Hi, we've got interior suppliers asking for a machine that trims car carpets, headliners and leather with pure water. I want us to build an inverted gantry water jet cutting cell: four robot arms hung overhead, all cutting the same part from above. The arms should be our own build, so we aren't tied to somebody else's service people. Figure on 12 cells a year. Aim for a works cost under €280,000 each, without the pump and the part fixtures.

Parts go up to 1.5 x 1.2 m, with cut lines 200 to 400 mm above whatever carries the fixture. Customers keep their fixtures: up to 300 kg with the part, located on two 22 mm pins 2,280 mm apart. Cutting has to carry on while somebody unloads and reloads, and going from one part to the next should take no more than 15 seconds. The trim should stay within 1 mm of the programmed line. Each arm must carry 12 kg, because some customers will want heavier heads later. The loader works right beside the machine, so nobody must be able to get at a live jet or be caught by anything that moves.

The customer's pump stands elsewhere and sends us water at 380 MPa. We also get air at 0.6 MPa and 380 V three-phase, with 37 kW for everything except the pump. Floor space is 8.5 x 7 m with 5 m of headroom, and that includes the controls and whatever takes away the water and scrap. The halls have a 3 t crane, so no single lift can be heavier than that. It will be wet and full of fibres inside, so think about where the wiring goes and how a fitter gets at things.

## Design

**What the jet and the fixtures ask for**

The jet itself loads the arm very little. At 380 MPa water leaves at about 870 m/s. A 0.17 mm orifice passes 0.8 l/min, so the recoil is 0.013 kg/s × 870 m/s = 11 N. The arms are sized by the 12 kg payload and their own weight.

The fixture pins set the table. At 2,280 mm apart they need a plate 2,400 mm wide, and I make it 1,700 mm deep. The loaded table then weighs about 830 kg: 530 kg of table (estimated) and 300 kg of fixture and part.

**Cutting one part while the next is loaded**

This needs two tables. I compare three ways to swap them.

- **A turntable** with two such tables back to back sweeps √(2.4² + 3.4²) = 4.2 m. Its opening would be 1.6 m wider than a 2.6 m door, and the roof beams that carry the arms would have to grow by as much.
- **Arms on a travelling bridge** over two fixed tables would drag four rigid high-pressure lines along with them.
- **Two shuttle tables** on one pair of rails come in from opposite ends. Only power and signal cables travel, in one drag chain for each table.

I take the shuttles, with a 2,280 mm stroke at 750 mm/s. A change is door up, table out, table in, door down: 1.6 + 3.4 + 3.4 + 1.6 = 10 s.

A rigid lifting door would stand up to about 4.2 m when open, across the face of the deck. A fabric curtain rolls up to 160 mm diameter instead. Curtain and strips weigh about 24 kg, which takes 24 × 9.81 × 0.08 = 19 N m at the drum. The door motor is rated at 45 N m.

**Controls on a deck overhead**

Cabinets beside the right wall need 0.5 m of depth and about 0.8 m to stand in. With the cyclone on the left, that makes 7.3 m, over the 7 m allowed. They go on a deck above the booth, reached by a caged ladder. The deck has its own four posts, so footsteps don't reach the arm mountings.

**Where the arms hang**

The bases sit at ±565 and ±500 mm from the middle, and each shoulder is 2,091 mm above the floor. The upper arm is 640 mm. From elbow to wrist it is √(700² + 150²) = 716 mm, so the wrist reaches 1,356 mm from the shoulder.

At the lowest cut line, 200 mm above the table, the wrist is 1,194 mm below the shoulder. That leaves 643 mm sideways. The shoulder offset adds 75 mm and the cutting head 199 mm, 917 mm in all. The point farthest from any base is the middle of the part, at 755 mm.

Each pair of arms bolts to 18.65 mm pads under two 120 × 120 × 8 beams. A beam takes about 700 N at each of two points and sags some 0.7 mm. Calibration removes this steady sag, but the pads also tilt a little as the arm moves, and that belongs in the accuracy test. The pads are faced and drilled after welding, and two dowels place each base.

**Joint torques with 12 kg on the flange**

I put the payload's centre 100 mm beyond the flange, 200 mm from J5. Arm masses are estimates.

- **J2, arm level:** 16 kg at 0.32 m, 28 kg at 0.70 m, 13 kg at 1.15 m and 12 kg at 1.56 m make about 575 N m. The motor gives 6.4 × 148 × 0.8 = 758 N m, and the joint is rated at 720.
- **J3:** about 190 N m against 265. Winding the water tube's coils adds some 11 N m at J2 and as much at J3.
- **J4:** about 24 N m, and 10 from winding the forearm's tube coil, against 53.
- **J5:** 12 × 9.81 × 0.2 = 23.5 N m, and under 1 N m from the wrist itself, against 25. The water tube's coil at the wrist, some 5 m long, resists as well: bent by 65° it takes 193,000 × 79 × 1.13 / 5,000 = 3,400 N mm. That puts J5 at about 28 N m, over its rating. At the far end of J5's range the coil is bent by 145° and takes 193,000 × 79 × 2.53 / 5,000 = 7,700 N mm, which makes about 32 N m with the payload held level.
- **J6:** turning the same coil by 150° takes about 8 of its 16 N m. The other 8 allow the payload 68 mm off the axis.

J1 is vertical, so its motor lifts no weight. J1 to J3 use hollow cycloidal reducers, J4 a hollow hypoid unit, J5 and J6 strain wave units. Every motor has a brake; without it the joints from J2 on could drop when the power goes.

**Links for 48 arms a year**

Base, turret, upper arm, elbow and fork are sand castings in A356. At 48 of each a year and this cost aim, a die doesn't pay. The walls are drafted 1.5°, with 3 mm of stock on machined faces. The upper arm is hollow with 7 mm walls. J2's peak of 1,800 N m over roughly 110 cm³ of section modulus gives 16 MPa, against about 80 where as-cast A356 yields, so the beam needs no heat treatment. The other castings are drawn as cast too; their stresses, and fatigue at the bolted hubs, have to be worked out before release.

The forearm tube is turned and the wrist milled, both in 6061. The covers are printed in ASA and painted.

**Wiring and water through moving joints**

The loom runs through the hollow axes J1 to J5, where it only twists. Short lengths at the turret and the elbow lie in the open, so the cables have rubber sheaths.

The water line can't go that way. It is 6.35 mm stainless tube, wound in coils around the joints and clamped at roof, turret, elbow and forearm. The coils of J1 and J4 each have a clamp at both ends. Those of J2 and J3 share the stretch from turret to elbow, on two drums that ride on the upper arm. The forearm coil has 6.25 free turns at 104 mm radius, about 4.09 m of tube. At J4's limit of 150° the bending stress is 193,000 × 3.175 × 2.62 / 4,090 = 390 MPa. The range keeps the tube under the 450 MPa that I allow for winding.

**One suction point for two tables**

A fan at each end would add 15 kW and break the power limit. Each table carries its own stainless hopper instead, and its spout slides onto a single seal halfway along the bed. Only the table being cut is connected. A 140 mm duct leads to a cyclone, where a rotary valve lets out water and slugs.

**Stopping a loaded table**

Safety edges on both ends of each table allow 70 mm of overtravel. From full speed the table needs 68 mm: 6 to switch, 15 for the drive to answer and 47 of braking at 5 kN. If the drive fails, a buffer rated at 400 J takes the 235 J. The edges' 2 mm in hand won't cover a drive that answers 3 ms late, so the tables must slow to 600 mm/s and stop in 6 + 12 + 30 = 48 mm.

**Frames in liftable pieces**

The whole cell is estimated at 8.9 t. Frames are sawn S235 tube and laser-cut plate, welded and painted. Table plates and hoppers are stainless 304. The booth splits at 885 mm height, with four M20 bolts at each corner. Its upper frame is the heaviest lift: 0.8 t of 200 mm tube, 0.5 t of roof beams, and about 2 t with girts, roof and pads.

**Building it and getting at it**

The bed goes down first, then rails and tables, booth legs and upper frame. Each arm is built on the floor, turned over and raised to its pad from below. Walls, doors, deck, cabinets, guards and cyclone follow.

J1's motor and the encoder battery are reached from the booth roof, through two hatches in the deck. The duct has two hand holes for raking out slugs.

**Check against the brief**

- **Floor and headroom:** met, 7.58 × 6.26 m and 4.54 m to the cabinet's eye bolts.
- **Heaviest lift, 3 t:** met, about 2 t.
- **Part size and cut height:** met for reach; the four table openings span 1,665 × 1,395 mm.
- **Fixtures:** missed over the cross rib and at the pins. Both 22 mm holes are round with 0.02 mm of play, but 10 °C shifts a mild steel fixture about 0.1 mm against the 304 plate over 2,280 mm, so one hole must become a slot. The four guide blocks, rated at 49.5 kN apiece, share 8.1 kN.
- **Loading during cutting:** met by the layout, with the outer table's plate 191 mm outside the closed curtain; its use waits for the safety points below.
- **Part change:** met, about 10 s, and about 11 s with slower tables.
- **Payload 12 kg:** missed with its centre 100 mm beyond the flange, where J5 needs up to about 32 N m against 25 once the wrist's coil is bent. J5 needs a larger strain wave reducer, rated at 35 N m or more, and a fork and wrist to suit. Until then a 12 kg head has to sit closer to the flange, and that is to be tested.
- **Power:** to be tested; the estimate comes to the full 37 kW, with nothing in hand. Fan and rotary valve take 15.4, arms 12, table and door drives 4.5, cooler and 24 V supply 1.2, and losses the rest.
- **Trim within 1 mm:** to be tested.
- **Water and air:** met for water at the valves, manifold and nozzles, which are rated at 420 MPa; the tube coils' life is to be tested. The jet valves are rated for 0.6 MPa of air, all that we get, so their maker must tell us the least that opens them.
- **Wet, fibres and access:** missed. The looms run mostly inside the arms, but rails and racks are unpainted steel and need covers, and the hatches miss the connector plates.
- **Our own arms:** met for the mechanics. The robot controllers are bought, so our right to service them has to be settled with their maker.
- **Keeping people safe:** missed as modelled, and to be tested once table speed, curtain gap and coils are put right. Guards, radars, door switches and safety edges are there, but at 750 mm/s the edges have only 2 mm in hand.
- **Works cost:** not costed; a priced parts list is due before release. Castings without dies, printed covers, sawn and laser-cut frames, four identical arms and one suction system serve it.

Four weak spots remain. The closed curtain stops 410 mm above the floor, because the track runs under it; the 450 mm guards and the radars cover that gap. Those guards can be stepped over, so fixed plates must fill the gap up to what hangs under the tables; reach through the rest has to be worked out. A 195 mm cross rib divides the table openings, so fixtures must catch the jet there. Customers keep theirs as they are, so the four openings must become one; the rim's sag under 300 kg has to be worked out. The tube coils see pressure and winding together, and their fatigue life needs a test. A leak could cut through the curtain, so the coils need sleeves proven to break up a 380 MPa jet, and replacement well within the tested life. On the shoulder's drum the turns lie only 0.9 mm apart, so both drums must be wider to take the sleeves, and their clearance as the arms move has to be checked. The front arms' connector plates lie about 250 mm beyond the hatch edge and the rear ones mostly under a deck rib, so a fitter has to reach in under the deck; cabinets and ribs must move so that hatches open over all four.

The model below doesn't have these eight changes yet. I hold its release for all of them: the table speed, the plates, the sleeves with their wider drums, J5's reducer, the table opening, the pin slot, the hatches and the covers for rails and racks.

design.py (build123d, millimetres) builds the pieces and their assembly, and ends with product, the parts list, where each made piece names the folder of its shop programs. Part 1 of 7:

FILE: design.py
"""Water jet trimming cell: four hanging six-axis arms in a booth, two shuttle tables and a cabinet deck."""

import functools
import math
from bisect import bisect
from collections import namedtuple
from itertools import accumulate, combinations

from build123d import *


YEARLY = 12

# ---- Stock: sheet and plate gauges; box tubes as (width, height, wall), bars as (width, height), pipes as Pipe
SHEET, SKIN, TREAD, PLATE_6, PLATE_8, PLATE_10, PLATE_13, PLATE_16, PLATE_19 = 1.9, 3.04, 4.76, 6.35, 7.94, 9.53, 12.7, 15.88, 19.05
BOARD = 1.6
TUBE_CORNER = 1.5  # outer corner radius of box tube, in walls
Pipe = namedtuple("Pipe", "d wall")
CLEAR = {3: 3.4, 4: 4.5, 5: 5.5, 6: 6.6, 8: 9, 10: 11, 12: 13.5, 16: 18, 20: 22}  # clearance holes, ISO 273 medium
COARSE = {4: 4.8, 6: 7}  # ISO 273 coarse, for rows of screws over 2 m long
PITCH = {3: 0.5, 4: 0.7, 5: 0.8, 6: 1, 8: 1.25, 10: 1.5, 12: 1.75, 16: 2, 20: 2.5}
CAP_HEAD = {3: 5.5, 4: 7, 5: 8.5, 6: 10, 8: 13, 10: 16, 12: 18, 16: 24}  # ISO 4762
BUTTON_HEAD = {4: (7.6, 2.2), 5: (9.5, 2.75), 6: (10.5, 3.3), 8: (14, 4.4)}  # ISO 7380
HEXAGON = {5: (8, 3.5, 4.7), 6: (10, 4, 5.2), 8: (13, 5.3, 6.8), 10: (16, 6.4, 8.4), 12: (18, 7.5, 10.8), 16: (24, 10, 14.8), 20: (30, 12.5, 18)}  # across flats, head, nut
PLAIN_WASHER = {12: (13, 24, 2.5), 16: (17, 30, 3)}  # ISO 7089
CAPTIVE_WASHER = {4: (8, 0.8), 8: (15, 1.6), 10: (18, 2)}  # ISO 10673, small
THIN_NUT, RUBBER_GRIP = 6, 0.6  # ISO 4035 M12 x 1; oversize of rubber on its seat
ANCHOR = 18  # hole for an M16 floor anchor
EDGE_BREAK, HAND_OPENING = 0.4, 100  # chamfer on the cut edges of sheets that hands meet: their outlines, and openings from this size
SKIM, DOWEL_FIT = 0.4, 0.02  # what is faced off a seat after welding; a reamed hole is this much under its dowel where that is pressed, and over it where it slips

# ---- Tables
TABLE_W, TABLE_L, TABLE_Z, STROKE = 2400, 1700, 520, 2280
OPENING, OPENING_RIB, OPENING_R = (735, 600), 195, 25
FIXTURE_PIN_X, FIXTURE_PIN = 1140, 22
TABLE_TUBE, TABLE_END_L = (60, 60, 5), 2340
TABLE_END_Y = (TABLE_L - TABLE_TUBE[0]) / 2
TABLE_FRAME_Z = TABLE_Z - PLATE_19 - SKIN - TABLE_TUBE[1] / 2
TABLE_UNDER = TABLE_FRAME_Z - TABLE_TUBE[1] / 2
TABLE_SCREWS = (-560, -100, 100, 560)
HOPPER, HOPPER_DEPTH, DRAIN_X, DRAIN = (1720, 1500), 115, -570, 120
HOPPER_Z = TABLE_Z - PLATE_19 - SKIN
SPOUT, SPOUT_L, SPOUT_FLANGE, DOCK_GAP = Pipe(102, 2), 60, 220, 10
RAMP_L, RAMP_ANGLE = 25, 20  # the spout flange's two ends are bent up
BLOCK_Y, BLOCK_PAD, BLOCK_PAD_T = 520, (120, 110), PLATE_13 - SKIM
# From 750 mm/s a loaded table stops in 68: 6 until its edge switches, 15 until the drive answers, 47 of braking at 5 kN
SAFETY_EDGE, SAFETY_EDGE_Z, SAFETY_EDGE_X = (1180, 85, 35), 472, 610
MOTOR_SHIELD = (330, 130)
HANGER_HORNS, HANGER_PLAY = (52, 12), 1  # the motor hanger's saddle: its reach up the table end's inner and outer side, and its play on it

# ---- Track bed; profile rail size 35 with flanged blocks
RAIL_X, BED_L = 900, 5980
RAIL, RAIL_WAIST, BLOCK, BLOCK_HOLES = (34, 29), 25, (100, 112, 48), (82, 62)
RAIL_PITCH = 240  # every third hole of the rail
RAIL_SCREWS = [RAIL_PITCH * k for k in range(-12, 13)]
RAIL_PINS, RAIL_PIN = [RAIL_PITCH * (k + 0.5) for k in (-12, -8, -4, -1, 3, 7, 11)], (6, 16, 5)  # a row of dowels is the rail's datum: diameter, length, height above the seat
RAIL_Z = TABLE_UNDER - BLOCK_PAD_T - BLOCK[2]
SEAT_BAR, TOP_CHORD, LOW_CHORD, SPINE = (60, 16), (120, 120, 6), (120, 80, 6), (80, 80, 6)
SEAT_T = SEAT_BAR[1] - SKIM
CHORD_TOP = RAIL_Z - SEAT_T
CHORD_UNDER, LOW_TOP = CHORD_TOP - TOP_CHORD[1], PLATE_13 + LOW_CHORD[1]
BED_STATIONS, BED_FOOT, SPINE_X = (-2930, -2100, -1200, -400, 400, 1200, 2100, 2930), (240, 230), 280
BED_ANCHORS = (184, 180)  # clear of the chords and sleepers
LEDGE, RACK_SEAT, RACK, RACK_L, PINION_R = (50, 16), (16, 20), (29, 26), 3200, 36  # module 3, 24 teeth, 26 up to the pitch line
RACK_SCREWS, RACK_SCREW_Z, RACK_SINK = range(-1500, 1501, 250), 9, 9  # from the side, their heads 6 under the teeth
RACK_X = RAIL_X - TOP_CHORD[0] / 2 - RACK_SEAT[0] - RACK[0] / 2
RACK_Z = CHORD_UNDER + 10 + LEDGE[1] - SKIM
PINION_Z = RACK_Z + RACK[1] + PINION_R
DRIVE_X, DRIVE_FLANGE, DRIVE_PILOT, DRIVE_HOLES, DRIVE_SHAFT = 760, 120, 80, 96, 25
DRIVE_PLAY = 1.2  # of the gearmotor's pilot, to set the pinion's backlash
BUFFER, BUFFER_Z, BUFFER_POST, BUFFER_POST_H, STRIKER, STRIKER_L = (70, 70), 240, (80, 40), 110, (60, 60, 6), 235
SWITCH_BRACKET, SWITCH_GAP = (50, 130), 2.5
TROUGH, TROUGH_L, TROUGH_X, TROUGH_Y = (110, 40), 1950, 175, 1185
CHAIN, CHAIN_BORE, CHAIN_R = (60, 45), (50, 37), 95  # drag chain
CHAIN_END, CHAIN_SCREWS, TOW_ARM = (90, 40, 4), 76, (40, 40, 3)
CHAIN_Y = STROKE / 2 - TABLE_END_Y  # its fixed end lies at mid-stroke

# ---- Guards and platforms
GUARD_X, GUARD_Y, GUARD_END, GUARD_H = 1335, 3230, 1300, 450
GUARD_TUBE, MULLION_X, GUARD_LOW, GUARD_FOOT = (30, 30, 2), 447, 120, (80, 40)
GUARD_TOP_TUBE = (30, 30, 4)
GUARD_BAY = (GUARD_Y - GUARD_END - 3 * GUARD_TUBE[0]) / 2
MESH_PITCH, MESH_WIRE, MESH_ROWS = 44, 3, 7
FASCIA_L, FASCIA_Z, FASCIA_LIP, FASCIA_SCREWS = 2430, (390, 495), 70, (-1185, -460, 0, 460, 1185)
FASCIA_SLOT = (7, CLEAR[4])  # under the heads of all its screws but the middle one
GUARD_TOP = GUARD_H - GUARD_TUBE[1] / 2
PLATFORM_X, PLATFORM_Y, PLATFORM_D, PLATFORM_H = 1340, 3790, 555, 170
POCKET_X, POCKET_Z, POCKET_TUBE = 380, 102, (160, 80, 4)
STEP_W, STEP_L = 510, 2480

# ---- Booth
BOOTH_X, BOOTH_Y, BOOTH_Z, WALL_LOW = 1850, 1200, 2560, 100
COLUMN = (200, 200, 8)
FACE_X, FACE_Y = BOOTH_X - SKIN, BOOTH_Y - SKIN  # the frame's outer faces
COLUMN_X, COLUMN_Y = FACE_X - COLUMN[0] / 2, FACE_Y - COLUMN[0] / 2
LEG_FOOT, SPLICE_Z, SPLICE_REACH, GUSSET = 300, 885, 260, (150, 210)
SPLICE_BOLTS = ((-170, 55), (-170, -55), (55, -170), (-55, -170))
LEG_SCREWS, COLUMN_SCREWS = (450, 620), (1300, 1600, 2150)  # heights of the wall screws
BRACE, BRACE_Z, BRACE_ANGLE = (120, 120, 6), 1760, 40
GIRT, GIRT_Z = (100, 150, 6), (1230, 1950)
ARM_BEAM, ARM_BEAM_Y, ARM_PAD, ARM_PAD_T, ARM_HATCH = (120, 120, 8), 135, 400, PLATE_19 - SKIM, (300, 130)
WINDOW, WINDOW_Z, WINDOW_LAP, PANE, WASHER = (1300, 520), 1590, 30, 8, (6.4, 18, 1.6)
JAMB, JAMB_RAIL, JAMB_RAIL_Z, JAMB_LUG, JAMB_LUG_SCREWS = (100, 40, 3), (40, 100, 5), (260, 1625), (50, 100), 52
STATION, STATION_Y, STATION_SCREWS = (68, 68, 52), 350, 84
LUG_Z, BOOTH_LUG, BOOTH_LUG_HOLES, DECK_LUG_HOLES = (1005, 2460), 160, 96, 72
LUG_EYE, LUG_HOLE, LUG_RIB = (110, 70), 30, (48, 36)
MAST, MAST_END, MAST_NECK, MAST_TIP, MAST_STAY, MAST_STAY_Z = (120, 120, 6), 1780, (80, 80, 4), 1620, (25, 25, 3), 2070
MAST_TRAY, CHECKER, MAST_LAMP_Z = (220, 320), (50, 70, 60), 1860
MANIFOLD, MANIFOLD_X, MANIFOLD_SCREWS = (260, 60, 50), 1200, 110
AIR_VALVES, AIR_VALVES_X, AIR_VALVES_SCREWS = (200, 60, 70), 750, 110

# ---- Doors and wall fittings
DOOR_X, DOOR_HEAD, DOOR_STROKE = 1300, 2290, 1615
GUIDE_X, GUIDE, GUIDE_LOW = 1425, (100, 81), 170
TRACK_X, TRACK_T, TRACK_HOLES, CORD_X, CORD_D = 1305, 24, range(-960, 961, 480), 1326, 8
GUIDE_SLOT = (10, CLEAR[6])  # under the heads of all the track's screws but the middle one
DOOR_SWITCH, DOOR_SWITCH_SCREWS, SWITCH_PAD = (30, 40, 18), 22, (30, 60)
HOOD_Z, HOOD_D, HOOD_KNEE, HOOD_SCREWS, HOOD_SCREW_Z = 2505, 250, 2355, (-560, 0, 560), 2530
DRUM, DRUM_L, DRUM_Z, ROLL_D, STUB = Pipe(133, 4), 2660, 2400, 160, 25
CURTAIN_Y, CURTAIN_LOW, CURTAIN_T = BOOTH_Y + 39, 2025, 1
DRUM_Y = CURTAIN_Y + ROLL_D / 2 + 1
LINTEL_SEAL, LINTEL_SEAL_Z = (37, 16), DOOR_HEAD + 4
STRIP, STRIP_Z, STRIP_SCREWS = (35, 75, 6), 2118, (-1200, -600, 0, 600, 1200)
OPERATOR, OPERATOR_HOLES, OPERATOR_GAP = (118, 205, 370), (100, 140), 12
CONTROL, CONTROL_AT, CONTROL_SCREWS, CONTROL_MOUNTS = (150, 335, 118), (1515, 1957), (130, 315), (90, 260)
DISPLAY, DISPLAY_Z, DISPLAY_CUTOUT, DISPLAY_SCREWS = (126, 104), 66, (102, 80), (114, 92)
STOP_AT, KEY_AT, BUTTONS_AT, PANEL_HOLE = (0, -96), (-46, -28), ((-52, -92), (52, -92)), 22.3  # IEC 60947-5-1, 22 mm
STOP_BOARD, STOP_BOARD_HOLES = (90, 110), (80, 100)
STOP_TERMINALS = {"supply": (-30, -48), "button": (-8, 48), "plc": (10, -48)}  # the first pole of each on the stop board
LAMP_Z, LAMP_SCREWS, LAMP_OUT = (2285, 1865), 64, 120
JUNCTION, JUNCTION_AT, JUNCTION_SCREWS = (335, 105, 120), (-1655, 748), (50, 140)
SENSOR_Z, SENSOR_SCREWS = 255, 130
CABLE_HOLE_Z = 1710

# ---- Outer frame, deck, rails, ladder
FRAME_X, FRAME_Y, DECK_UNDER = 2130, 1100, 2885
POST, POST_FOOT, POST_HEAD, POST_BOLTS = (150, 150, 6), (200, 280), 330, (-120, -40)
DECK_BEAM, DECK_RIB, RIB_X, RIB_Y = (120, 120, 6), (100, 100, 4), (400, 1200), 520
LADDER_BEAM, LADDER_BRACKET, LADDER_SCREWS = (120, 120, 8), (110, 50), 76
DECK_TOP = DECK_UNDER + DECK_BEAM[1]
DECK_Z = DECK_TOP + TREAD
HATCH_Y, HATCH_LAP, HATCH_GAP, HATCH_GRIP = -200, 25, 2, 30  # the hatches lie between the first two joists, from a nogging at HATCH_Y to the rear one
RAIL_TUBE, RAIL_H, RAIL_LEVELS, KICK_H, RAIL_FOOT = (40, 40, 3), 1120, (395, 730), 230, (40, 6)
PANEL_L, SHORT_PANEL_L, PANEL_X = 2058, 1500, 2080
PANEL_Y = FRAME_Y - RAIL_TUBE[0] / 2
SHORT_PANEL_Y = FRAME_Y - RAIL_TUBE[0] - 5 - SHORT_PANEL_L / 2
LADDER_X, LADDER_Y, LADDER_W, LADDER_H, RUNG, RUNG_PITCH = -2215, -750, 600, 4130, Pipe(27, 2.5), 300
HOOP_BAR, HOOP_LEG, HOOP_FLARE, HOOP_PITCH, HOOP_LOW = (4, 40), 145, 95, 380, 1860
STRAP_ANGLES = (0, 38, 76)
GATE, GATE_Z, GATE_HINGE = (620, 30), (575, 1085), (700, 960)

# ---- Cabinets as (width, depth, height), and the middle of each on the deck
CABINET_Y, CABINET_BOLT_IN = -550, 60
MAIN_CABINET, MAIN_X = (820, 500, 1480), 605
POWER_CABINET, POWER_X = (570, 500, 980), -555
COOLER, COOLER_Z, COOLER_PORT = (170, 300, 510), 1090, 160
STAND, STAND_X, STAND_TUBE = (620, 500, 730), 1565, (30, 30, 2)
STAND_RAILS = (200, STAND[2] - TREAD - STAND_TUBE[1] / 2)
TOP_CONTROLLER, LOW_CONTROLLER = (580, 480, 585), (500, 400, 480)
CABINET_PORT, PORT_Y, PORT_Z, MAIN_SWITCH_Z, MAIN_SWITCH_SCREWS, MAIN_SWITCH_SHAFT = 90, 150, 75, 600, 48, 6
DECK_PORT, DECK_PORT_AT, NUT_PLATE = 130, (1780, -860), 34
GEAR_PLATE_H = 1200
GASKET, GASKET_W = 2, 30  # foam, 3 thick while free
SWITCHGEAR = {"plc": (260, 130, 110, -180, 420), "supply": (215, 115, 50, 200, 420), "contactors": (340, 140, 130, -175, 60), "drives": (240, 260, 190, 180, -20),
              "fuses": (140, 90, 70, -200, -260)}

# ---- Suction
DUCT = Pipe(140, 3)
DUCT_LOW = (LOW_TOP + CHORD_UNDER) / 2
CYCLONE_X, CYCLONE_Y, CYCLONE_D, CYCLONE_TOP, CYCLONE_INLET = -3400, 1450, 680, 2950, 2650
INLET_ASIDE, VORTEX_FINDER, FAN_OUTLET = 265, Pipe(260, 3), (200, 340, 100)  # the inlet meets the wall at a tangent
DRAIN_VALVE_X, DRAIN_VALVE, HAND_HOLE, HAND_HOLES_X = -1060, 25, 76, (-1240, -1915)
DUCT_RUN = [(DRAIN_X, 0, HOPPER_Z - HOPPER_DEPTH - SHEET - SPOUT_L - SKIN - DOCK_GAP), (DRAIN_X, 0, DUCT_LOW), (-1380, 0, DUCT_LOW), (-1380, 500, 380),
            (-2050, 500, 380), (-2050, 500, CYCLONE_INLET), (-2700, CYCLONE_Y - INLET_ASIDE, CYCLONE_INLET), (CYCLONE_X + 450, CYCLONE_Y - INLET_ASIDE, CYCLONE_INLET)]
TRESTLE, TRESTLE_BRACE, TRESTLE_HALF, TRESTLE_Z, TRESTLE_D = (50, 50, 3), (50, 25, 3), (400, 640), (155, 750, 1775), 900
TRESTLE_TOP = TRESTLE_Z[2] + TRESTLE[0] / 2
CYCLONE_PLATE, CYCLONE_BOLTS = (1080, 1000), 385
HANDLE, HANDLE_D, HANDLE_R = (170, 100), 10, 20

# ---- Arm: axes, and the pose in which the arms wait
ARM_X, ARM_Y, ARM_Z = 565, 500, BOOTH_Z - ARM_PAD_T
SHOULDER_OUT, SHOULDER_UP, UPPER_ARM, ELBOW_OFFSET, FOREARM, HAND = 75, 450, 640, 150, 700, 100
LEAN, RISE, BEND, PAYLOAD = 58, 4, 25, 12
# A joint's rating is the lesser of its reducer's and of motor x ratio x 0.8 (J4: 0.7). Ratios in all: 148, 148, 126, 60, 80 and 50; no motor passes 5000 rpm.
# The ranges are the controller's, from the upper arm hanging, the forearm square to it and the wrist straight. Over them no tube coil is wound past 450 MPa.
Drive = namedtuple("Drive", "range drawn motor ratio rated peak speed")  # degrees, N m at the joint, degrees a second
AXES = [Drive((-170, 170), 0, "Main", -32.5, 540, 1350, 195), Drive((-100, 110), -LEAN, "Shoulder", 32.5, 720, 1800, 175),
        Drive((-80, 100), -LEAN - RISE, "Elbow", 36.5, 265, 660, 180), Drive((-150, 150), 0, "Roll", 60, 53, 130, 360),
        Drive((-120, 120), -BEND, "Wrist", -50, 25, 60, 360), Drive((-150, 150), 0, "Wrist", -50, 16, 34, 550)]
BASE_H, BASE_FOOT, BASE_FOOT_T, BASE_BOLTS, BELL_R, BELL_WALL = 255, 360, 20, 300, 173, 10
BASE_DOWELS, BASE_DOWEL = ((128, 128), (-128, -128)), (10, 28)
STOCK, DRAFT = 3, 1.5  # machining stock and draft of the castings
FIT, HUB_PLAY = 0.06, 0.02  # play of a pilot in its bore, and of a keyed hub on its shaft

# Reducers. z = 0 is the seat of the case flange, +z the output side. room and floor belong to the housing
Reducer = namedtuple("Reducer", "od flange pcd count screw body pilot out face out_pcd out_angles out_screw bore offset room floor dowel")
Dowel = namedtuple("Dowel", "d length r angle")  # clocks the next link on the output, half its length in each
# J1 and J2 have the flange and the rating of the size 80 cycloid, with the cable pipe and centre gear of the hollow series
MAIN = Reducer(222, 16, 206, 8, 8, 190, 14, 50, 160, 138, range(0, 360, 30), 10, 28, 75, 48, 18, Dowel(10, 24, 45, 90))
ELBOW = Reducer(181, 14, 168, 8, 6, 155, 12, 45, 130, 108, range(30, 360, 60), 8, 28, 60, 44, 16, Dowel(8, 20, 54, 0))
ROLL = Reducer(166, 12, 153, 8, 6, 138, 70, 36, 126, 112, range(30, 360, 60), 6, 28, 36, 72, 0, Dowel(6, 16, 56, 0))
PITCHER = Reducer(90, 6, 81, 6, 4, 70, 10, 14, 60, 46, range(45, 360, 90), 4, 15, 0, 12, 0, Dowel(5, 10, 23, 0))
HEAD = Reducer(84, 7, 76, 8, 4, 62, 16, 38, 56, 40, range(45, 360, 90), 6, 0, 0, 18, 8, Dowel(6, 10, 20, 90))
TOOL_RIM, TOOL_RECESS = (50, 6), (25, 5)  # flange ISO 9409-1-40-4-M6
PITCH_SPIGOT, PITCH_PIPE, PITCH_PIPE_END = (24, 3), 18, -29
TURRET_SCREWS = (30, 60, 90, 120, 150, 210, 240, 270, 300)  # the others lie under the turret's web and pot
DOWEL_SLOT_ROOM = (1, 2)  # along a link's dowel slot, and under the dowel's end
ZERO_MARK = (2.5, 1.5)  # a dimple in the link; at the axis' zero it stands at a notch of the reducer's case, for mastering
CABLE_PIPE, PIPE_SEAL, RECESS = 35, (47, 7), 5
ROLL_INPUT_Z, ROLL_MOTOR_FACE = -46, 78
GREASE_PORTS = ((8, 48), (8, -48))  # fill and vent, in the floor of each gear room
MOTOR_THREAD = 14  # depth of a motor's two threads beside the gear room, which stay blind against the spray

# Servo motors. z = 0 is the flange face, the shaft points to +z
Servo = namedtuple("Servo", "size pcd screw pilot shaft reach length flange")
SERVO_2000 = Servo(110, 130, 8, 95, 19, 22, 190, 12)
SERVO_1500, SERVO_1000 = Servo(110, 130, 8, 95, 19, 22, 165, 12), Servo(80, 90, 6, 70, 16, 19, 135, 9)
SERVO_400, SERVO_200 = Servo(60, 70, 5, 50, 14, 48, 125, 7), Servo(60, 70, 5, 50, 11, 28, 100, 7)
SERVO_PILOT_H = 3
LEAD_OUTLET, PLUG = (10, 26), (12, 30)  # the wrist motors have flying leads, which leave sideways at this length and radius, and in-line plugs

# Links, each in the coordinates of the reducer that it carries or hangs on
SOCKETS, SOCKET_D, AIR_PORT, LID_SIZE, LID_SCREWS = ((20, 32), (20, -32)), 30, (50, 0), (350, 146), (326, 110)
ENCODER_BOARD, ENCODER_BOARD_HOLES, ENCODER_BOARD_X, STANDOFF = (60, 80), (50, 70), 95, 10
CELL, CELL_AT, CELL_HOLDER_D = (26.2, 50), (-40, 0), 32  # size C
TURRET_MID, TURRET_POT_R, TURRET_DISC_R, TURRET_DISC_T = -50, 118, 92, 26
TURRET_FOOT = BASE_H + MAIN.out - SHOULDER_UP  # J1's output face, from J2
ARM_IN, ARM_MID, ARM_OUT, ARM_WALL, HUB_FLOOR, HUB_R, HUB_MOUTH = 45, 90, 135, 7, 66, (101, 95), 158
UPPER_ARM_ROWS = [(-116, -116, 116, 49, 131, 5, ARM_MID), (20, -115, 118, 49, 131, 5, ARM_MID), (140, -86, 130, 50, 131, 4.5, ARM_MID),
                  (300, -50, 138, 52, 130, 4, ARM_MID), (450, -52, 126, 52, 130, 4, ARM_MID), (560, -90, 110, 50, 131, 4.5, ARM_MID),
                  (625, -104, 105, 49, 131, 5, ARM_MID), (744, -104, 104, 49, 131, 5, ARM_MID)]
UPPER_ARM_ENDS = dict(start=(116, "z"), end=(104, "z"))
DRAW_HOLE, DRAW_HOLE_AT, DRAW_HOLE_SEAT = 40, (450, 37), 53.5
RIM_T, RIM_BOSS = 12, (16, 17)  # the rim of a hub's mouth is cored out, but for a boss at each screw
REEL_D, REEL_CORE, REEL_W, REEL_SCREW_R = 200, Pipe(86, 3), 50, 88
ELBOW_MID, ELBOW_POT_R, BARREL_R, BARREL_X, BARREL_FLOOR = -55, 95, 86, (66, 180), 78
COVER_X, COVER_W, COVER_H, COVER_WALL = (-120, 52), 132, 162, 3
COVER_SCREWS = ((-70, 73), (-70, -73), (10, -73))
TUBE_Z, TUBE_D, TUBE_BORE, TUBE_SEAT, TUBE_FLANGE_D, TUBE_FLANGE_T, COLLAR_END = (33, 258), 96, 80, 84, 134, (16, 20), 318
FORK_BOLTS = [(x, y) for x in (-30, 30) for y in (-46, 46)]
WRIST_Z = FOREARM - BARREL_X[1]
WRIST_W, WRIST_R, WRIST_L, WRIST_POCKET, WRIST_CAP_H = 84, 18, 118, (68, 66), 18
WRIST_BACK = HAND - HEAD.out
WRIST_CAP_SCREWS = ((0, 37.5), (0, -37.5))
FORK_SIDE = WRIST_W / 2 + PITCHER.out  # J5's seat, from the forearm's axis
FORK_BACK, FORK_THROAT, FORK_H, FORK_TOP, FORK_NOSE_R, TINE_T = COLLAR_END - WRIST_Z, -120, 116, 112, 51, 12
BELT_SPAN, BELT_TAKE_UP, J5_MOTOR_Z, MOTOR_ROOM = 160.3, 1.6, 4, (68, 76)  # centres of a 438 belt; play of the motor's pilot, to tension it
J5_MOTOR_SCREW = 4  # a size under the flange's holes and with washers, so that the motor can use that play
BELT_PITCH, BELT_W, BELT_T, PULLEY_TEETH, PULLEY_Z, J5_SHAFT = 3, 9, 1.5, (30, 48), -20, 25  # HTD 3M
BELT_COVER_SCREWS = [(x, y) for x in (-185, -62) for y in (-42, 42)]
FORK_LID_SCREWS = [(x, y) for x in (-180, -140) for y in (-47, 47)]
COIL_R, COIL_TUBE, COIL_TURNS, COIL_PITCH, COIL_START = 104, Pipe(6.35, 2.1), 8.5, 42, 30
COIL_FREE = 6.25  # turns before the clamp, which wind up as J4 turns
CLAMP_Z = COIL_START + COIL_FREE * COIL_PITCH
CLAMP_SIZE, CLAMP_SCREWS, CLAMP_SLIT, CLAMP_SEAT = (30, 37, 26), 20, 1.2, 65  # DIN 3015-1, size 1A; CLAMP_SEAT: the collar's flat, from J4
TURRET_STAY, TURRET_STAY_AT, TURRET_STAY_SCREWS, TURRET_CLAMP_Y = (20, 100, 30), (40, -110), (10, 40), -30  # its middle from J2; its screws and its clamp from that middle
ELBOW_STAY_W, ELBOW_CLAMP_R = (80, 40), 190  # at its root and at its clamp, which stands so far from J4
LINE_DROP = 250  # the water line comes through the roof so far behind J1
BRACKET_W, BRACKET_DROP, BRACKET_R, BRACKET_L, VALVE_OUT, VALVE_SCREWS = 56, 42, 6, 145, 118, 32
DRIVER_SLOT, DRIVER_SLOT_OUT, HEAD_PILOT, PILOT_SHANK = (42, 9), 78, 20, 4.5
NOZZLE_D, NOZZLE_BORE, NOZZLE_L, NOZZLE_THREAD, NOZZLE_THREAD_L, NOZZLE_NUT_H = 14, 3, 114, 12, 17, 15
CONE_ANGLE, SEAT_ANGLE, CONE_TIP = 58, 60, 4  # the high-pressure joint seals on the edge of the cone's tip
CONE_L, SEAT_L = [(NOZZLE_THREAD - CONE_TIP) / 2 / math.tan(math.radians(angle / 2)) for angle in (CONE_ANGLE, SEAT_ANGLE)]
NOZZLE_IN = SEAT_L + NOZZLE_THREAD_L - 1  # the tube's shoulder stays 1 off the valve
NOZZLE_FLATS, NOZZLE_FLATS_L, NOZZLE_FLATS_Z = 12, 14, 60

# ---- Materials and finishes
STEEL, STAINLESS, CASTING, ALUMINIUM = "mild steel S235", "stainless steel 304", "aluminium A356", "aluminium 6061-T6"
YELLOW, WHITE, PALE, BEIGE, LIGHT = "#e4bd22 paint", "#dad4cc paint", "#c2cad3 paint", "#e0d0c2 paint", "#d9d9dc paint"
ARM_YELLOW, ARM_GREY, DARK, BRIGHT = "#dcbc14 paint", "#8d8e94 paint", "#34353a paint", "stainless steel"

UP, DOWN, RIGHT, LEFT, BACK, FRONT = (0, 0, 1), (0, 0, -1), (1, 0, 0), (-1, 0, 0), (0, 1, 0), (0, -1, 0)
ON = (Align.CENTER, Align.CENTER, Align.MIN)
SECTION_PLANE = {"X": Plane.YZ, "Y": Plane.ZX, "Z": Plane.XY}
SIDES = (-1, 1)
PIECES = {}


def piece(entry):
    """Enters a piece in the parts list under its function's name, and builds its shape once."""
    def enter(function):
        make = functools.cache(function)
        make.piece = function.__name__.removeprefix("make_").replace("_", " ").capitalize()
        PIECES[make.piece] = entry if "bought" in entry else {"folder": function.__name__.removeprefix("make_"), **entry}
        return make
    return enter


def made(material, finish, **more):
    return piece({"material": material, "finish": finish, **more})


def bought(name, material, finish, grams, **more):
    return piece({"bought": name, "material": material, "finish": finish, "grams": grams, **more})


def tapped(d, depth, way, points):
    return [{"male": False, "d": d, "pitch": PITCH[d], "from": list(p), "to": list(Vector(p) - Vector(way) * depth)} for p in points]


# ---- Features that many pieces share
def grid(dx, dy, *z):
    return [(sx * dx / 2, sy * dy / 2, *z) for sx in SIDES for sy in SIDES]


def polar(r, angles, *z):
    return [(r * math.cos(math.radians(a)), r * math.sin(math.radians(a)), *z) for a in angles]


def tight(d):
    return d - DOWEL_FIT


def slip(d):
    return d + DOWEL_FIT


def holes(d, depth, way, points):
    """Flat-bottomed holes that open toward way at the points."""
    with Locations(*[Location(Plane(p, z_dir=way)) for p in points]):
        Cylinder(d / 2, depth, align=(Align.CENTER, Align.CENTER, Align.MAX), mode=Mode.SUBTRACT)


def slots(size, depth, way, along, points):
    """Slots of size (length, width) that open toward way at the points."""
    with BuildSketch(*[Plane(p, x_dir=along, z_dir=way) for p in points], mode=Mode.PRIVATE) as outlines:
        SlotOverall(*size)
    return extrude(outlines.sketch, amount=depth, dir=-Vector(way), mode=Mode.PRIVATE)


def open_rims(face):
    return [face.outer_wire(), *[wire for wire in face.inner_wires() if sorted(wire.bounding_box().size)[1] >= HAND_OPENING]]


def dressed(flat):
    """A flat piece with its cut edges broken on both faces."""
    with BuildPart() as sheet:
        add(flat)
        chamfer([edge for face in sheet.faces().sort_by(SortBy.AREA)[-2:] for rim in open_rims(face) for edge in rim.edges()], EDGE_BREAK)
    return sheet.part


def profile(section):
    with BuildSketch() as outline:
        if isinstance(section, Pipe):
            Circle(section.d / 2)
            if section.wall:
                Circle(section.d / 2 - section.wall, mode=Mode.SUBTRACT)
        elif len(section) == 2:
            Rectangle(*section)
        else:
            w, h, wall = section
            RectangleRounded(w, h, TUBE_CORNER * wall)
            RectangleRounded(w - 2 * wall, h - 2 * wall, (TUBE_CORNER - 1) * wall, mode=Mode.SUBTRACT)
    return outline.sketch


def sawn(section, length, axis, *drilled):
    """A length of stock about its middle; drilled: (d, depth, way, points) for each set of holes."""
    with BuildPart() as stock:
        extrude(SECTION_PLANE[axis] * profile(section), amount=length / 2, both=True)
        for row in drilled:
            holes(*row)
    return stock.part


def strut_at(start, end, across):
    """Where a strut lies: its z runs from start to end, its x lies nearest to across."""
    along = (Vector(end) - Vector(start)).normalized()
    return Location(Plane((Vector(start) + Vector(end)) / 2, x_dir=Vector(across) - along * along.dot(Vector(across)), z_dir=along))


def strut(section, start, end, across, start_face, end_face):
    """Stock between two points, mitred to the two faces that it meets, which are given by their normals."""
    place, length = Plane(strut_at(start, end, across)), (Vector(end) - Vector(start)).length
    with BuildPart() as stock:
        extrude(profile(section), amount=length / 2 + 300, both=True)
        for side, face in zip(SIDES, (start_face, end_face)):
            normal = Vector(*(Vector(face).dot(axis) for axis in (place.x_dir, place.y_dir, place.z_dir)))
            split(bisect_by=Plane((0, 0, side * length / 2), z_dir=normal * math.copysign(1, -side * normal.Z)))
    return stock.part


def plate(thickness, plane, outline, *drilled, radius=0):
    """A flat piece on a plane. outline: (width, height) or corners; drilled: (d, points) for each set of holes."""
    with BuildPart() as flat:
        with BuildSketch(plane) as sketch:
            Polygon(*outline, align=None) if len(outline) > 2 else Rectangle(*outline)
            if radius:
                fillet(sketch.vertices(), radius)
            for d, points in drilled:
                with Locations(*points):
                    Circle(d / 2, mode=Mode.SUBTRACT)
        extrude(amount=thickness, dir=plane.z_dir)
    return flat.part


Cut = namedtuple("Cut", "plane outline height")  # the plane is the cut's floor and looks toward the tool
Fold = namedtuple("Fold", "thickness radius points length axis")  # points: corners of the sheet's middle line


def folded(fold, *drilled):
    """Sheet that is bent to one section along its whole length."""
    with BuildLine() as middle:
        FilletPolyline(*fold.points, radius=fold.radius + fold.thickness / 2)
    edges = middle.wire().order_edges()
    with BuildPart() as sheet:
        with BuildSketch(SECTION_PLANE[fold.axis]):
            with BuildLine():
                rims = [[[edge @ u + (edge % u).cross(Vector(UP)) * side * fold.thickness / 2 for u in (0, 0.5, 1)] for edge in edges] for side in SIDES]
                for rim in rims:
                    for edge, (a, b, c) in zip(edges, rim):
                        Line(a, c) if edge.geom_type == GeomType.LINE else ThreePointArc(a, b, c)
                Line(rims[0][0][0], rims[1][0][0])
                Line(rims[0][-1][2], rims[1][-1][2])
            make_face()
        extrude(amount=fold.length / 2, both=True)
        for row in drilled:
            holes(*row)
    return sheet.part


def turned(*corners):
    """A solid of revolution about z from its (radius, z) corners."""
    with BuildPart() as round_piece:
        with BuildSketch(Plane.XZ):
            Polygon(*corners, align=None)
        revolve(axis=Axis.Z)
    return round_piece.part


def block(size, at=(0, 0, 0), radius=0, about=Axis.Z):
    with BuildPart() as brick:
        with Locations(at):
            Box(*size)
        if radius:
            fillet(brick.edges().filter_by(about), radius)
    return brick.part


def rod(d, start, end):
    along = Vector(end) - Vector(start)
    return Solid.make_cylinder(d / 2, along.length, Plane(start, z_dir=along))


# ---- Sculpted bodies, lofted through rows of sections
def cross_section(x, y0, y1, z0, z1, n, mid, slope, side):
    """The outline across X at x: y0 to y1 wide at height mid, z0 to z1 high. n: 2 an ellipse, 3 full, 6 nearly square; (above, below) if they differ. Both halves lean in from mid by slope, the draft."""
    y, half, edges = (y0 + y1) / 2, (y1 - y0) / 2, []
    for high, power in zip((z1 - mid, z0 - mid), n if isinstance(n, tuple) else (n, n)):
        if abs(high) < 1e-6:
            edges.append(Edge.make_line((x, y1, mid), (x, y0, mid)))
            continue
        lean = min(slope * abs(high), 0.6 * half)
        turns = [k * math.pi / 400 for k in range(401)]
        rise = [abs(math.sin(t)) ** (2 / power) if 0 < k < 400 else 0 for k, t in enumerate(turns)]
        fine = [Vector(x, y + (half - lean * r) * math.copysign(abs(math.cos(t)) ** (2 / power), math.cos(t)), mid + high * r) for t, r in zip(turns, rise)]
        run = [0, *accumulate((b - a).length for a, b in zip(fine, fine[1:]))]
        spots = [(bisect(run, s := run[-1] * k / 12) - 1, s) for k in range(1, 12)]
        points = [fine[0], *(fine[i] + (fine[i + 1] - fine[i]) * ((s - run[i]) / (run[i + 1] - run[i])) for i, s in spots), fine[-1]]
        ways = [Vector(0, -lean, way * high).normalized() * (run[-1] / 12) for way in (1, -1)]
        edges.append(Edge.make_spline(points, ways, parameters=list(range(13)), scale=False))
    return Wire([edges[side < 0], Edge.make_line((x, y0, mid), (x, y1, mid))] if side else edges)


def rounded(s, depth, how):
    """Rows that close the end s over depth: a "dome", a barrel about "y" or "z" (which narrows at its tip, for draft), or "flat" with an edge of that radius."""
    x, y0, y1, z0, z1, n, mid = s
    y, out = (y0 + y1) / 2, []
    for f in (0.12, 0.2, 0.3, 0.4, 0.5, 0.6, 0.7, 0.8, 0.87, 0.93, 0.97, 0.99, 1):
        fy, fz = {"dome": (f, f), "y": (1, f), "z": (f, 1 - (1 - f) ** 4 * 1.3), "flat": (1, 1)}[how]
        edge = abs(depth) * (1 - f) * (how == "flat")
        out.append((x + depth * (1 - math.sqrt(1 - f * f)), y + (y0 - y) * fy + edge, y + (y1 - y) * fy - edge, mid + (z0 - mid) * fz + edge, mid + (z1 - mid) * fz - edge, n, mid))
    return out


def even(rows):
    """Rows at even steps, on curves that pass through the given ones and never overshoot them: a loft through uneven sections bulges."""
    flat = [(*r[:5], *(r[5] if isinstance(r[5], tuple) else (r[5], r[5])), r[6]) for r in rows]
    steps = [math.hypot(b[0] - a[0], max(abs(v - u) for u, v in zip(a[1:5], b[1:5]))) for a, b in zip(flat, flat[1:])]
    rates = [[(v - u) / h for u, v in zip(a, b)] for a, b, h in zip(flat, flat[1:], steps)]
    slopes = [rates[0], *([2 * p * q / (p + q) if p * q > 0 else 0 for p, q in zip(a, b)] for a, b in zip(rates, rates[1:])), rates[-1]]
    out, count = [], min(max(round(sum(steps) / 15), 20), 40)
    for i in range(count):
        s, k = i * sum(steps) / (count - 1), 0
        while k < len(steps) - 1 and s > steps[k]:
            s, k = s - steps[k], k + 1
        t, h = s / steps[k], steps[k]
        r = [(1 + 2 * t) * (1 - t) ** 2 * a + t * (1 - t) ** 2 * h * p + t * t * (3 - 2 * t) * b + t * t * (t - 1) * h * q for a, b, p, q in zip(flat[k], flat[k + 1], slopes[k], slopes[k + 1])]
        out.append((*r[:5], (r[5], r[6]), r[7]))
    return out


def laid(rows, wall, start, end, past):
    rows = [(*r[:5], r[5] if len(r) > 5 else 2.5, r[6] if len(r) > 6 else (r[3] + r[4]) / 2) for r in rows]
    if wall:
        slope = lambda k, i: (rows[min(k + 1, len(rows) - 1)][i] - rows[max(k - 1, 0)][i]) / (rows[min(k + 1, len(rows) - 1)][0] - rows[max(k - 1, 0)][0])
        rows = [(r[0], *(r[i] + wall * math.hypot(1, slope(k, i)) * (1 if i % 2 else -1) for i in range(1, 5)), *r[5:]) for k, r in enumerate(rows)]
    for way, how in ((1, start), (-1, end)):
        first, rest = (rows[0], rows[1:]) if way > 0 else (rows[-1], rows[-2::-1])
        first = (first[0] + way * (wall if how else -past * bool(wall)), *first[1:])
        rows = ((rounded(first, way * max(how[0] - wall, 1), how[1]) if how else [first]) + rest)[::way]
    return even(rows)


def lofted(rows, wall=0.0, start=None, end=None, side=0, past=1.0, draft=1.5, at=Plane.XY):
    """A smooth solid along X through rows (x, y0, y1, z0, z1, n, mid); n and mid may be left off; mid = z0 (a flat bottom) is for solid bodies with square or dome ends only.
    start, end: (depth, "dome", "y", "z" or "flat") closes that end inside the first or last x, round or with an edge radius, and the next row lies further in than depth; None cuts it square and leaves it open.
    With wall: the room inside, which runs past an open end. side: 1 or -1 gives only what lies above or below mid; a room then reaches 1 past it, so that a half shell is the one less the other. at: where X, Y and Z lie."""
    rows = [(*r[:6], r[6] - side * bool(wall)) for r in laid(rows, wall, start, end, past)]
    near = [(rows[max(k - 1, 0)], rows[min(k + 1, len(rows) - 1)]) for k in range(len(rows))]
    steep = [min(math.hypot(1, max(abs(b[1] - a[1]), abs(b[2] - a[2])) / (b[0] - a[0])), 4) for a, b in near]
    return Solid.make_loft([at * cross_section(*r, math.tan(math.radians(draft)) * s, side) for r, s in zip(rows, steep)])


# ---- Track bed
@made(STEEL, WHITE)
def make_bed_foot():
    return plate(PLATE_13, Plane.XY, BED_FOOT, (ANCHOR, grid(*BED_ANCHORS)), radius=10)


@made(STEEL, WHITE)
def make_low_chord():
    return sawn((LOW_CHORD[1], LOW_CHORD[0], LOW_CHORD[2]), BED_L, "Y")


@made(STEEL, WHITE)
def make_sleeper():
    return sawn(LOW_CHORD, 2 * RAIL_X - LOW_CHORD[0], "X")


@made(STEEL, WHITE)
def make_girder_post():
    return sawn(TOP_CHORD, CHORD_UNDER - LOW_TOP, "Z")


@made(STEEL, WHITE)
def make_top_chord():
    return sawn(TOP_CHORD, BED_L, "Y")


@made(STEEL, WHITE)
def make_bed_tie():
    return sawn(TOP_CHORD, 2 * RAIL_X - TOP_CHORD[0], "X")


@made(STEEL, WHITE)
def make_spine():
    return sawn(SPINE, BED_L, "Y")


@made(STEEL, WHITE)
def make_girder_end():
    foot, top = BED_FOOT[0] / 2, TOP_CHORD[0] / 2
    return plate(PLATE_6, Plane.XZ, [(-foot, 0), (foot, 0), (top, CHORD_TOP - PLATE_13), (-top, CHORD_TOP - PLATE_13)])


TROUGH_FOLD = Fold(SKIN, 4, [(TROUGH[1], (SKIN - TROUGH[0]) / 2), (SKIN / 2, (SKIN - TROUGH[0]) / 2), (SKIN / 2, (TROUGH[0] - SKIN) / 2), (TROUGH[1], (TROUGH[0] - SKIN) / 2)], TROUGH_L, "Y")


CHAIN_POINTS = [(s * CHAIN_SCREWS / 2, 0) for s in SIDES]
CHAIN_FLOOR = LOW_TOP + SKIN
CHAIN_TOP = CHAIN_FLOOR + 2 * CHAIN_R + CHAIN[1]


@made(STEEL, WHITE)
def make_chain_trough():
    return folded(TROUGH_FOLD, (CLEAR[5], SKIN, UP, [(x, TROUGH_Y - CHAIN_Y, SKIN) for x, _ in CHAIN_POINTS]))


@bought("end bracket for a drag chain 60 x 45, radius 95, 1750 long", "PA6-GF30", "black plastic", 50)
def make_chain_end():
    """z = 0 is the face that is screwed down."""
    ear_w, length, ear_t = CHAIN_END
    with BuildPart() as bracket:
        add(block((ear_w, length, ear_t), (0, 0, ear_t / 2), 4))
        Box(CHAIN[0], length, CHAIN[1], align=ON)
        add(block((CHAIN_BORE[0], length, CHAIN_BORE[1]), (0, 0, CHAIN[1] / 2)), mode=Mode.SUBTRACT)
        holes(CLEAR[5], ear_t, UP, [(x, y, ear_t) for x, y in CHAIN_POINTS])
    return bracket.part


RAIL_PIN_X = (RAIL[0] + RAIL_PIN[0]) / 2


@made(STEEL, WHITE)
def make_rail_seat():
    top = SEAT_T / 2
    return sawn((SEAT_T, SEAT_BAR[0]), BED_L, "Y", (8, SEAT_T, UP, [(0, y, top) for y in RAIL_SCREWS]), (tight(RAIL_PIN[0]), SEAT_T, UP, [(RAIL_PIN_X, y, top) for y in RAIL_PINS]))


@made(STEEL, WHITE)
def make_rack_ledge():
    """Faced with the rail seats, which keeps the pinion's backlash even."""
    return sawn((LEDGE[1] - SKIM, LEDGE[0]), RACK_L, "Y")


@made(STEEL, WHITE)
def make_rack_seat():
    w, h = RACK_SEAT
    return sawn((h, w), RACK_L, "Y", (8, w, LEFT, [(-w / 2, y, RACK_SCREW_Z - h / 2) for y in RACK_SCREWS]))


@made(STEEL, WHITE)
def make_buffer_post():
    return sawn(BUFFER_POST, BUFFER_POST_H, "Z", (12, BUFFER_POST[1], FRONT, [(0, -BUFFER_POST[1] / 2, BUFFER_Z - LOW_TOP - SPINE[1] - BUFFER_POST_H / 2)]))


@bought("cellular PU buffer 70 x 70, one stud M12, 400 J", "foam PU", "#c8b070 rubber", 250, threads=[{"male": True, "d": 12, "pitch": 1.75, "from": [0, 0, 0], "to": [0, 0, -35]}])
def make_buffer():
    """Stops a loaded table from full speed: 235 J, 12 kN."""
    r, h = BUFFER[0] / 2, BUFFER[1]
    return turned((0, -35), (6, -35), (6, 0), (r, 0), (r, h - 6), (r - 6, h), (0, h))


@made(STEEL, WHITE)
def make_switch_bracket():
    return plate(PLATE_6, Plane.YZ, SWITCH_BRACKET, (12.5, [(0, (SWITCH_BRACKET[1] - SWITCH_BRACKET[0]) / 2)]), radius=6)


@bought("inductive proximity switch M12 x 1, 24 V PNP, 4 mm", "brass", "nickel", 30, threads=[{"male": True, "d": 12, "pitch": 1, "from": [0, 0, 0], "to": [0, 0, -50]}])
def make_end_switch():
    """Sees the striker from the side, so an overrun can't crush it; its two nuts set the gap."""
    return turned((0, -60), (4, -60), (4, -50), (6, -50), (6, 0), (0, 0))


@bought("weld-on earthing boss 30 with stud M8, ring lug and nut", STEEL, "zinc steel", 35)
def make_earth_stud():
    with BuildPart() as stud:
        add(turned((0, 0), (15, 0), (15, 4), (4, 4), (4, 20), (0, 20)))
        add(Pos(0, 0, 4) * hexagon(HEXAGON[8][0], HEXAGON[8][2]))
    return stud.part


def grommet(hole, bore, length):
    """Its rim lies on z = 0."""
    r = (hole + RUBBER_GRIP) / 2
    return turned((bore / 2, 3), (r + 3, 3), (r + 3, 0), (r, 0), (r, 1 - length), (r - 1, -length), (bore / 2, -length))


@bought("push-in grommet for a 25 hole, bore 19", "rubber EPDM", "black rubber", 3)
def make_small_grommet():
    return grommet(25, 19, 6)


@bought("push-in membrane cable entry for a 90 hole, IP65", "rubber EPDM", "black rubber", 30)
def make_cabinet_grommet():
    """Each cable pierces the membrane, which closes round it."""
    with BuildPart() as entry:
        add(grommet(CABINET_PORT, CABINET_PORT - 8, 6))
        with Locations((0, 0, 2)):
            Cylinder(CABINET_PORT / 2, 1, align=ON)
    return entry.part


@bought("push-in grommet for a 130 hole, bore 122", "rubber EPDM", "black rubber", 28)
def make_deck_grommet():
    return grommet(DECK_PORT, DECK_PORT - 8, 9)


@bought("push-in wall sleeve for a 140 pipe", "rubber EPDM", "black rubber", 40)
def make_duct_grommet():
    return grommet(DUCT.d + 10, DUCT.d - 3, 9)


@bought("push-in duckbill drain valve for a 25 hole", "rubber EPDM", "black rubber", 12)
def make_drain_valve():
    """The suction holds it shut; when the fan stops, it lets the duct's water out."""
    with BuildPart() as valve:
        add(grommet(DRAIN_VALVE, DRAIN_VALVE - 6, 4))
        for less, mode in ((0, Mode.ADD), (2, Mode.SUBTRACT)):
            with BuildSketch(Plane.XY.offset(3)):
                Circle(DRAIN_VALVE / 2 - 1 - less)
            with BuildSketch(Plane.XY.offset(40)):
                Ellipse(DRAIN_VALVE / 2 + 1 - less, 2.5 - less)
            loft(mode=mode)
    return valve.part


GUIDEWAY = "profile rail 35, 5980 long, with four flanged blocks, 49.5 kN each"


def rail_outline(play):
    w, waist, h = RAIL[0] / 2 + play, RAIL_WAIST / 2 + play, RAIL[1]
    half = [(w, -play), (w, 13), (waist, 17), (waist, 20), (w, 23), (w, h + play)]
    with BuildSketch(Plane.XZ) as outline:
        Polygon(*half, *[(-x, z) for x, z in half[::-1]], align=None)
    return outline.sketch


@bought(GUIDEWAY, "bearing steel", "ground steel", 37700)
def make_profile_rail():
    with BuildPart() as rail:
        extrude(rail_outline(0), amount=BED_L / 2, both=True)
        with Locations(*[(0, y, RAIL[1]) for y in RAIL_SCREWS]):
            CounterBoreHole(4.5, 7, 12, RAIL[1])
    return rail.part


@bought(GUIDEWAY, "bearing steel", "ground steel", 1560, threads=tapped(10, 18, UP, grid(*BLOCK_HOLES, BLOCK[2])))
def make_guide_block():
    with BuildPart() as carriage:
        add(block((68, BLOCK[1], 38), (0, 0, 26.5)))
        add(block((BLOCK[0], 80, 18), (0, 0, BLOCK[2] - 9)))
        extrude(rail_outline(0.15), amount=BLOCK[1], both=True, mode=Mode.SUBTRACT)
        holes(10, 18, UP, grid(*BLOCK_HOLES, BLOCK[2]))
    return carriage.part


RACK_SET = "rack and pinion set, module 3, 24 teeth, rack 3200 long"


@bought(RACK_SET, "steel C45", "blackened steel", 18500)
def make_rack():
    with BuildPart() as rack:
        Box(RACK[0], RACK_L, RACK[1], align=ON)
        with Locations(*[Plane((-RACK[0] / 2, y, RACK_SCREW_Z), z_dir=LEFT) for y in RACK_SCREWS]):
            CounterBoreHole(5, 7.5, RACK_SINK, RACK[0])
    return rack.part


def keyed(d, start, end, play=0.0):
    """A shaft along z with its parallel key (DIN 6885) toward +y; with play, the bore for it."""
    width = round(d * 0.32)
    with BuildPart() as shaft:
        add(rod(d + play, (0, 0, start), (0, 0, end)))
        add(block((width + play, width * 0.8 + play, abs(end - start)), (0, d / 2, (start + end) / 2)))
    return shaft.part

# A keyed hub of radius r, and the set screw d x length that holds it on its shaft, opposite the key at the height z
Hub = namedtuple("Hub", "shaft r z d length")
PINION_HUB = Hub(DRIVE_SHAFT, PINION_R - 0.2, 0, 8, 10)


def hub_thread(hub):
    return tapped(hub.d, hub.r - hub.shaft / 2, FRONT, [(0, -hub.r, hub.z)])


def on_shaft(blank, hub, bore_end=None):
    box = blank.bounding_box()
    with BuildPart() as wheel:
        add(blank)
        add(keyed(hub.shaft, box.min.Z, bore_end or box.max.Z, HUB_PLAY), mode=Mode.SUBTRACT)
        holes(hub.d, hub.r, FRONT, [(0, -hub.r, hub.z)])
    return wheel.part


@bought(RACK_SET, "case-hardening steel 16MnCr5", "blackened steel", 900, threads=hub_thread(PINION_HUB))
def make_pinion():
    return on_shaft(rod(2 * PINION_HUB.r, (0, 0, -RACK[0] / 2), (0, 0, RACK[0] / 2)), PINION_HUB)


# ---- Tables
TABLE_DRIVE = "servo gearmotor 1.5 kW 400 V, planetary 15 to 1, with brake 24 V and absolute encoder"


@bought(TABLE_DRIVE, "aluminium", "black paint", 13500)
def make_table_motor():
    with BuildPart() as case:
        add(block((DRIVE_FLANGE, DRIVE_FLANGE, 12), (0, 0, -6), 10))
        add(turned((0, -130), (50, -130), (50, 0), (DRIVE_PILOT / 2, 0), (DRIVE_PILOT / 2, 10), (0, 10)))
        add(block((110, 110, 150), (0, 0, -205), 38))
        add(rod(86, (0, 0, -280), (0, 0, -315)))
        holes(CLEAR[8], 12, UP, grid(DRIVE_HOLES, DRIVE_HOLES, 0))
        holes(DRIVE_SHAFT + 0.2, 60, UP, [(0, 0, 10)])
    return case.part


@bought(TABLE_DRIVE, "steel C45", "bright steel", 450)
def make_table_motor_shaft():
    reach = RACK_X - DRIVE_X
    with BuildPart() as shaft:
        add(rod(DRIVE_SHAFT, (0, 0, -49.8), (0, 0, reach)))
        add(keyed(DRIVE_SHAFT, reach - RACK[0] / 2, reach + RACK[0] / 2))
    return shaft.part


@made(STEEL, LIGHT)
def make_table_side():
    return sawn(TABLE_TUBE, 2 * TABLE_END_Y - TABLE_TUBE[0], "Y")


@made(STEEL, LIGHT)
def make_table_end():
    h, wall = TABLE_TUBE[1:]
    return sawn(TABLE_TUBE, TABLE_END_L, "X", *[(d, wall, (0, 0, s), [(x, 0, s * h / 2) for x in TABLE_SCREWS]) for d, s in ((CLEAR[16], -1), (CLEAR[8], 1))])


@made(STEEL, LIGHT)
def make_block_pad():
    """Faced and drilled with the other three after the frame is welded."""
    return plate(BLOCK_PAD_T, Plane.XY, BLOCK_PAD, (CLEAR[10], grid(*BLOCK_HOLES)), radius=6)


@made(STEEL, LIGHT)
def make_motor_hanger():
    """Its saddle is welded all round to the table end; the tall horn looks toward the table's middle."""
    top, half = TABLE_UNDER - PINION_Z, DRIVE_FLANGE / 2 + 5
    (w, h, wall), (inner, outer) = TABLE_TUBE, HANGER_HORNS
    outline = [(-half, -half), (half, -half), (half, half), (w / 2 + outer, top + outer), (0, top + outer), (0, top + inner), (-half, top + inner)]
    with BuildPart() as hanger:
        add(plate(PLATE_19, Plane.YZ, outline, (DRIVE_PILOT + DRIVE_PLAY, [(0, 0)]), (8, grid(DRIVE_HOLES, DRIVE_HOLES))))
        with BuildSketch(Plane.YZ):
            with Locations((0, top + h / 2)):
                RectangleRounded(w + HANGER_PLAY, h, TUBE_CORNER * wall)
        extrude(amount=PLATE_19, mode=Mode.SUBTRACT)
    return hanger.part


@made(STEEL, LIGHT)
def make_striker():
    return sawn(STRIKER, STRIKER_L, "Z")


@made(STEEL, LIGHT)
def make_motor_shield():
    return plate(SKIN, Plane.XY, MOTOR_SHIELD)


TOW_ARM_L = TABLE_UNDER - CHAIN_TOP - PLATE_6


@made(STEEL, DARK)
def make_tow_arm():
    return sawn(TOW_ARM, TOW_ARM_L, "Z")


@made(STEEL, DARK)
def make_tow_plate():
    return plate(PLATE_6, Plane.XY, (CHAIN_END[0], TOW_ARM[1] + 10), (5, CHAIN_POINTS), radius=5)


@made(STAINLESS, BRIGHT)
def make_hopper_rim():
    with BuildPart() as rim:
        with BuildSketch():
            RectangleRounded(2 * RAIL_X + TABLE_TUBE[0], 2 * TABLE_END_Y + TABLE_TUBE[0], 10)
            Rectangle(*HOPPER, mode=Mode.SUBTRACT)
            with Locations(*[(x, s * TABLE_END_Y) for x in TABLE_SCREWS for s in SIDES]):
                Circle(CLEAR[8] / 2, mode=Mode.SUBTRACT)
        extrude(amount=SKIN)
    return rim.part


def facet(sx, sy):
    """The hopper's facet on one side: its plane (the top face, looking down) and its corners in that plane."""
    signs = [(sx or k, sy or k) for k in SIDES]
    rim = [Vector(a * HOPPER[0] / 2, b * HOPPER[1] / 2, 0) for a, b in signs]
    drain = [Vector(DRAIN_X + a * DRAIN / 2, b * DRAIN / 2, -HOPPER_DEPTH) for a, b in signs]
    normal = (rim[1] - rim[0]).cross(drain[0] - rim[0])
    plane = Plane((rim[0] + rim[1]) / 2, x_dir=rim[1] - rim[0], z_dir=normal * math.copysign(1, -normal.Z))
    return plane, [tuple(plane.to_local_coords(p))[:2] for p in (*rim, *drain[::-1])]


@made(STAINLESS, BRIGHT)
def make_hopper_end():
    return plate(SKIN, Plane.XY, facet(0, -1)[1])


@made(STAINLESS, BRIGHT)
def make_hopper_short_side():
    return plate(SKIN, Plane.XY, facet(-1, 0)[1])


@made(STAINLESS, BRIGHT)
def make_hopper_long_side():
    return plate(SKIN, Plane.XY, facet(1, 0)[1])


@made(STAINLESS, BRIGHT)
def make_drain_plate():
    return plate(SHEET, Plane.XY, (DRAIN, DRAIN), (SPOUT.d - 2 * SPOUT.wall, [(0, 0)]))


@made(STAINLESS, BRIGHT)
def make_spout():
    return sawn(SPOUT, SPOUT_L, "Z")


RAMP_RUN, RAMP_RISE = polar(RAMP_L, [RAMP_ANGLE])[0]
SPOUT_RAMP = [(SPOUT_FLANGE / 2, SKIN / 2), (SPOUT_FLANGE / 2 + RAMP_RUN, SKIN / 2 + RAMP_RISE)]
SPOUT_FOLD = Fold(SKIN, 4, [*[(-y, z) for y, z in SPOUT_RAMP[::-1]], *SPOUT_RAMP], SPOUT_FLANGE, "X")


@made(STAINLESS, BRIGHT)
def make_spout_flange():
    """Slides onto the dock seal as the table comes in; its ramp presses the lip down."""
    return folded(SPOUT_FOLD, (SPOUT.d - 2 * SPOUT.wall, SKIN, UP, [(0, 0, SKIN)]))


@made(STAINLESS, BRIGHT)
def make_table_plate():
    with BuildPart() as top:
        with BuildSketch():
            RectangleRounded(TABLE_W, TABLE_L, 30)
            with GridLocations(OPENING[0] + OPENING_RIB, OPENING[1] + OPENING_RIB, 2, 2):
                RectangleRounded(*OPENING, OPENING_R, mode=Mode.SUBTRACT)
            with GridLocations(2 * FIXTURE_PIN_X, 1, 2, 1):  # for the fixture's pins
                Circle(slip(FIXTURE_PIN) / 2, mode=Mode.SUBTRACT)
        extrude(amount=PLATE_19)
        holes(8, 14, DOWN, [(x, s * TABLE_END_Y, 0) for x in TABLE_SCREWS for s in SIDES])
    return dressed(top.part)


@bought("safety edge 35 x 85, 1180 long, 70 of overtravel, on a self-adhesive carrier, 8k2", "rubber EPDM", "#b8961a rubber", 1500)
def make_safety_edge():
    length, depth, height = SAFETY_EDGE
    with BuildPart() as edge:
        Box(length, depth, height, align=(Align.CENTER, Align.MIN, Align.CENTER))
        with Locations((0, depth, -8), (0, depth, 8)):
            Box(length, 12, 5, mode=Mode.SUBTRACT)
        add(block((length - 10, depth - 22, height - 10), (0, depth / 2 - 1, 0)), mode=Mode.SUBTRACT)
    return edge.part


# ---- Guards
@made(STEEL, YELLOW)
def make_guard_foot():
    return plate(TREAD, Plane.XY, GUARD_FOOT, (CLEAR[10], [(GUARD_FOOT[0] / 2 - 18, 0)]), radius=4)


@made(STEEL, YELLOW)
def make_guard_post():
    return sawn(GUARD_TUBE, GUARD_H - GUARD_TUBE[1] - TREAD, "Z")


@made(STEEL, YELLOW)
def make_guard_side_rail():
    return sawn(GUARD_TUBE, GUARD_Y - GUARD_END, "Y")


@made(STEEL, YELLOW)
def make_guard_low_rail():
    return sawn(GUARD_TUBE, GUARD_BAY, "Y")


@made(STEEL, YELLOW)
def make_guard_front_rail():
    return sawn(GUARD_TUBE, 2 * (GUARD_X - GUARD_TUBE[0]), "X")


@made(STEEL, YELLOW)
def make_guard_top_rail():
    w, _, wall = GUARD_TOP_TUBE
    return sawn(GUARD_TOP_TUBE, 2 * (GUARD_X - w), "X", (4, wall, FRONT, [(x, -w / 2, 0) for x in FASCIA_SCREWS]))


@made(STEEL, YELLOW)
def make_guard_mullion():
    return sawn(GUARD_TUBE, GUARD_H - GUARD_LOW - 1.5 * GUARD_TUBE[1], "Z")


FASCIA = Fold(SHEET, 2, [(-SHEET / 2, FASCIA_Z[0] - FASCIA_Z[1]), (-SHEET / 2, -SHEET / 2), (FASCIA_LIP, -SHEET / 2)], FASCIA_L, "X")
FASCIA_SCREW_Z = GUARD_TOP - FASCIA_Z[1]
FASCIA_SLOTS = [(x, -SHEET, FASCIA_SCREW_Z) for x in FASCIA_SCREWS if x]
